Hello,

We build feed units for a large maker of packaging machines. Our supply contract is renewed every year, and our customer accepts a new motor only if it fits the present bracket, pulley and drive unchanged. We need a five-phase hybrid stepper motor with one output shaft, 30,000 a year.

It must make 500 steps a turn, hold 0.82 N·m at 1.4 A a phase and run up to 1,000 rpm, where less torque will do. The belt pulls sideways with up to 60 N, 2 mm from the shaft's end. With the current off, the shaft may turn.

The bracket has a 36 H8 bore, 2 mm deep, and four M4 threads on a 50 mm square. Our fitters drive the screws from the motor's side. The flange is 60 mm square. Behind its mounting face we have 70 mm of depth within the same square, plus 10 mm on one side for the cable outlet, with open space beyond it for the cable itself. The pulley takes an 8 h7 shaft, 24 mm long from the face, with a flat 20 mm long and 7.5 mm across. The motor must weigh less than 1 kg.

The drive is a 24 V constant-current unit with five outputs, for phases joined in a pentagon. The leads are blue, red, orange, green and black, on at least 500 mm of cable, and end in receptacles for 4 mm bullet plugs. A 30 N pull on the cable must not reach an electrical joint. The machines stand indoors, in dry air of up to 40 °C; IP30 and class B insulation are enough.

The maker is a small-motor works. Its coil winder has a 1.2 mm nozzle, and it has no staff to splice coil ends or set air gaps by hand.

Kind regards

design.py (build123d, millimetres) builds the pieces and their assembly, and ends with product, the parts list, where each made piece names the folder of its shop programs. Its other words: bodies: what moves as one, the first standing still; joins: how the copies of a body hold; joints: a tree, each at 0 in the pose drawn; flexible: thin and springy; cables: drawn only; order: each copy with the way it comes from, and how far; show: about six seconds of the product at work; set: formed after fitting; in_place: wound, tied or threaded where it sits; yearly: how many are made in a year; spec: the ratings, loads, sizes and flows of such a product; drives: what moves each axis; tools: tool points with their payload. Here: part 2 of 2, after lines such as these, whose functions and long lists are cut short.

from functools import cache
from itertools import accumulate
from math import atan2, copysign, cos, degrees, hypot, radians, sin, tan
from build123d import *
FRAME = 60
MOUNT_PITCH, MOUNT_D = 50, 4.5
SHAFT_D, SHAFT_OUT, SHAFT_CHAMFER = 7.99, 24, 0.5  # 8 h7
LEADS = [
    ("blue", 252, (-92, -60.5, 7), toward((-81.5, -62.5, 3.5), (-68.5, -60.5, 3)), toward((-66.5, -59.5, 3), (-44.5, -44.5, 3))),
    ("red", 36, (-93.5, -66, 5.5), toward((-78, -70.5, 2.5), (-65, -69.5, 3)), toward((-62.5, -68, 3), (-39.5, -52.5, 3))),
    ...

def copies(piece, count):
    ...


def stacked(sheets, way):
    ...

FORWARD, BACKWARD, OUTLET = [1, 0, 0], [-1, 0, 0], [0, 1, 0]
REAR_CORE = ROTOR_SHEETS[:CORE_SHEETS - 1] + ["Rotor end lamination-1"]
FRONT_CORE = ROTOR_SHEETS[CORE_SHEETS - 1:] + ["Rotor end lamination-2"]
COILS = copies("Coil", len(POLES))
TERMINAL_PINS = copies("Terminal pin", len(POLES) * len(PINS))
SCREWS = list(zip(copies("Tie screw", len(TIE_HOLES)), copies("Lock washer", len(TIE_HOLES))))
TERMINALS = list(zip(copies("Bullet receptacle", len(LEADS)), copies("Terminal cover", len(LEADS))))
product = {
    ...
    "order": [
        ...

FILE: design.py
        {"group": "stator", "steps": [
            {"put": ["@stator stack"]},
            {"put": ["Front insulator-1"], "from": FORWARD, "travel": 20},
            {"put": ["Rear insulator-1"], "from": BACKWARD, "travel": 20},
            {"put": TERMINAL_PINS, "from": BACKWARD, "travel": 10},
            {"put": COILS, "in_place": "wound"},  # the winder wraps each start and finish on its pin; the wraps are dip-soldered
            {"put": ["Connection board-1"], "from": BACKWARD, "travel": 10},  # with the cable soldered to it; staked, then soldered to the pins
            {"put": ["@cable end"], "from": OUTLET, "travel": 10}]},  # the stator is then varnished, honed, painted outside and oiled in the bore
        {"group": "rear core", "steps": stacked(REAR_CORE, BACKWARD)},
        {"group": "front core", "steps": stacked(FRONT_CORE, FORWARD)},
        {"group": "rotor body", "steps": [
            {"put": ["Shaft-1"]},
            {"put": ["@rear core"], "from": BACKWARD, "travel": 30},  # each core goes on the flat and up to the collar, its end sheet outward
            {"put": ["Magnet-1"], "from": FORWARD, "travel": 60},
            {"put": ["@front core"], "from": FORWARD, "travel": 60}]},  # the rotor is then ground between its centres, washed and oiled
        {"group": "rotor", "steps": [
            {"put": ["@rotor body"]},
            {"put": ["Bearing inner ring-1", "Bearing outer ring-1"], "from": FORWARD, "travel": 40},
            {"put": ["Bearing inner ring-2", "Bearing outer ring-2"], "from": BACKWARD, "travel": 15}]},
        {"put": ["Rear cap-1"]},
        {"put": ["Cover ring-1"], "from": FORWARD, "travel": 20},
        {"put": ["Shim-1"], "from": FORWARD, "travel": 15},  # picked by the gauged stack height, both seat depths and the length over the bearings
        {"put": ["Wave washer-1"], "from": FORWARD, "travel": 15},
        {"put": ["@stator"], "from": FORWARD, "travel": 15},
        {"put": ["@rotor"], "from": FORWARD, "travel": 50},  # unmagnetised, over both lead-ins; a centre through the rear cap's hole guides the shaft
        {"put": ["Front cap-1"], "from": FORWARD, "travel": 40},
        *[{"put": list(SCREWS[k]), "from": FORWARD, "travel": 60} for k in (0, 2, 1, 3)],  # crosswise; the closed motor is then magnetised
        {"put": ["Rating label-1"], "from": OUTLET, "travel": 10},
        *[{"put": [name], "from": list(marker.z_dir), "travel": 15} for name, (*_, marker, _) in zip(copies("Marker sleeve", len(LEADS)), LEADS)],
        *[{"put": list(pair), "from": list(terminal.z_dir), "travel": 8} for pair, (*_, terminal) in zip(TERMINALS, LEADS)],  # each is crimped on its core
        {"put": ["Cable tie-1"], "in_place": "tied"},
    ],
    "show": [
        {"move": {"shaft": 90}, "seconds": 0.6}, {"move": {"shaft": 180}, "seconds": 0.6},
        {"move": {"shaft": 270}, "seconds": 0.6}, {"move": {"shaft": 360}, "seconds": 0.6},
        {"move": {"shaft": 1440}, "seconds": 2, "steady": True}, {"move": {"shaft": 720}, "seconds": 1.6},
    ],
    "spec": {
        "grams": 800, "ip": 30,
        "volts": 1.54, "watts": 8.6,  # the winding's rating: 1.4 A in 1.1 ohm, four phases on
        "mates": [["Front cap-1", f"holes {MOUNT_PITCH}"]],
        "loads": [{"on": "Shaft-1", "newtons": 60, "way": [0, 0, -1], "at": [SHAFT_OUT - 2, 0, FRAME / 2]}, {"joint": "shaft", "newton_metres": 0.82}],
    },
}
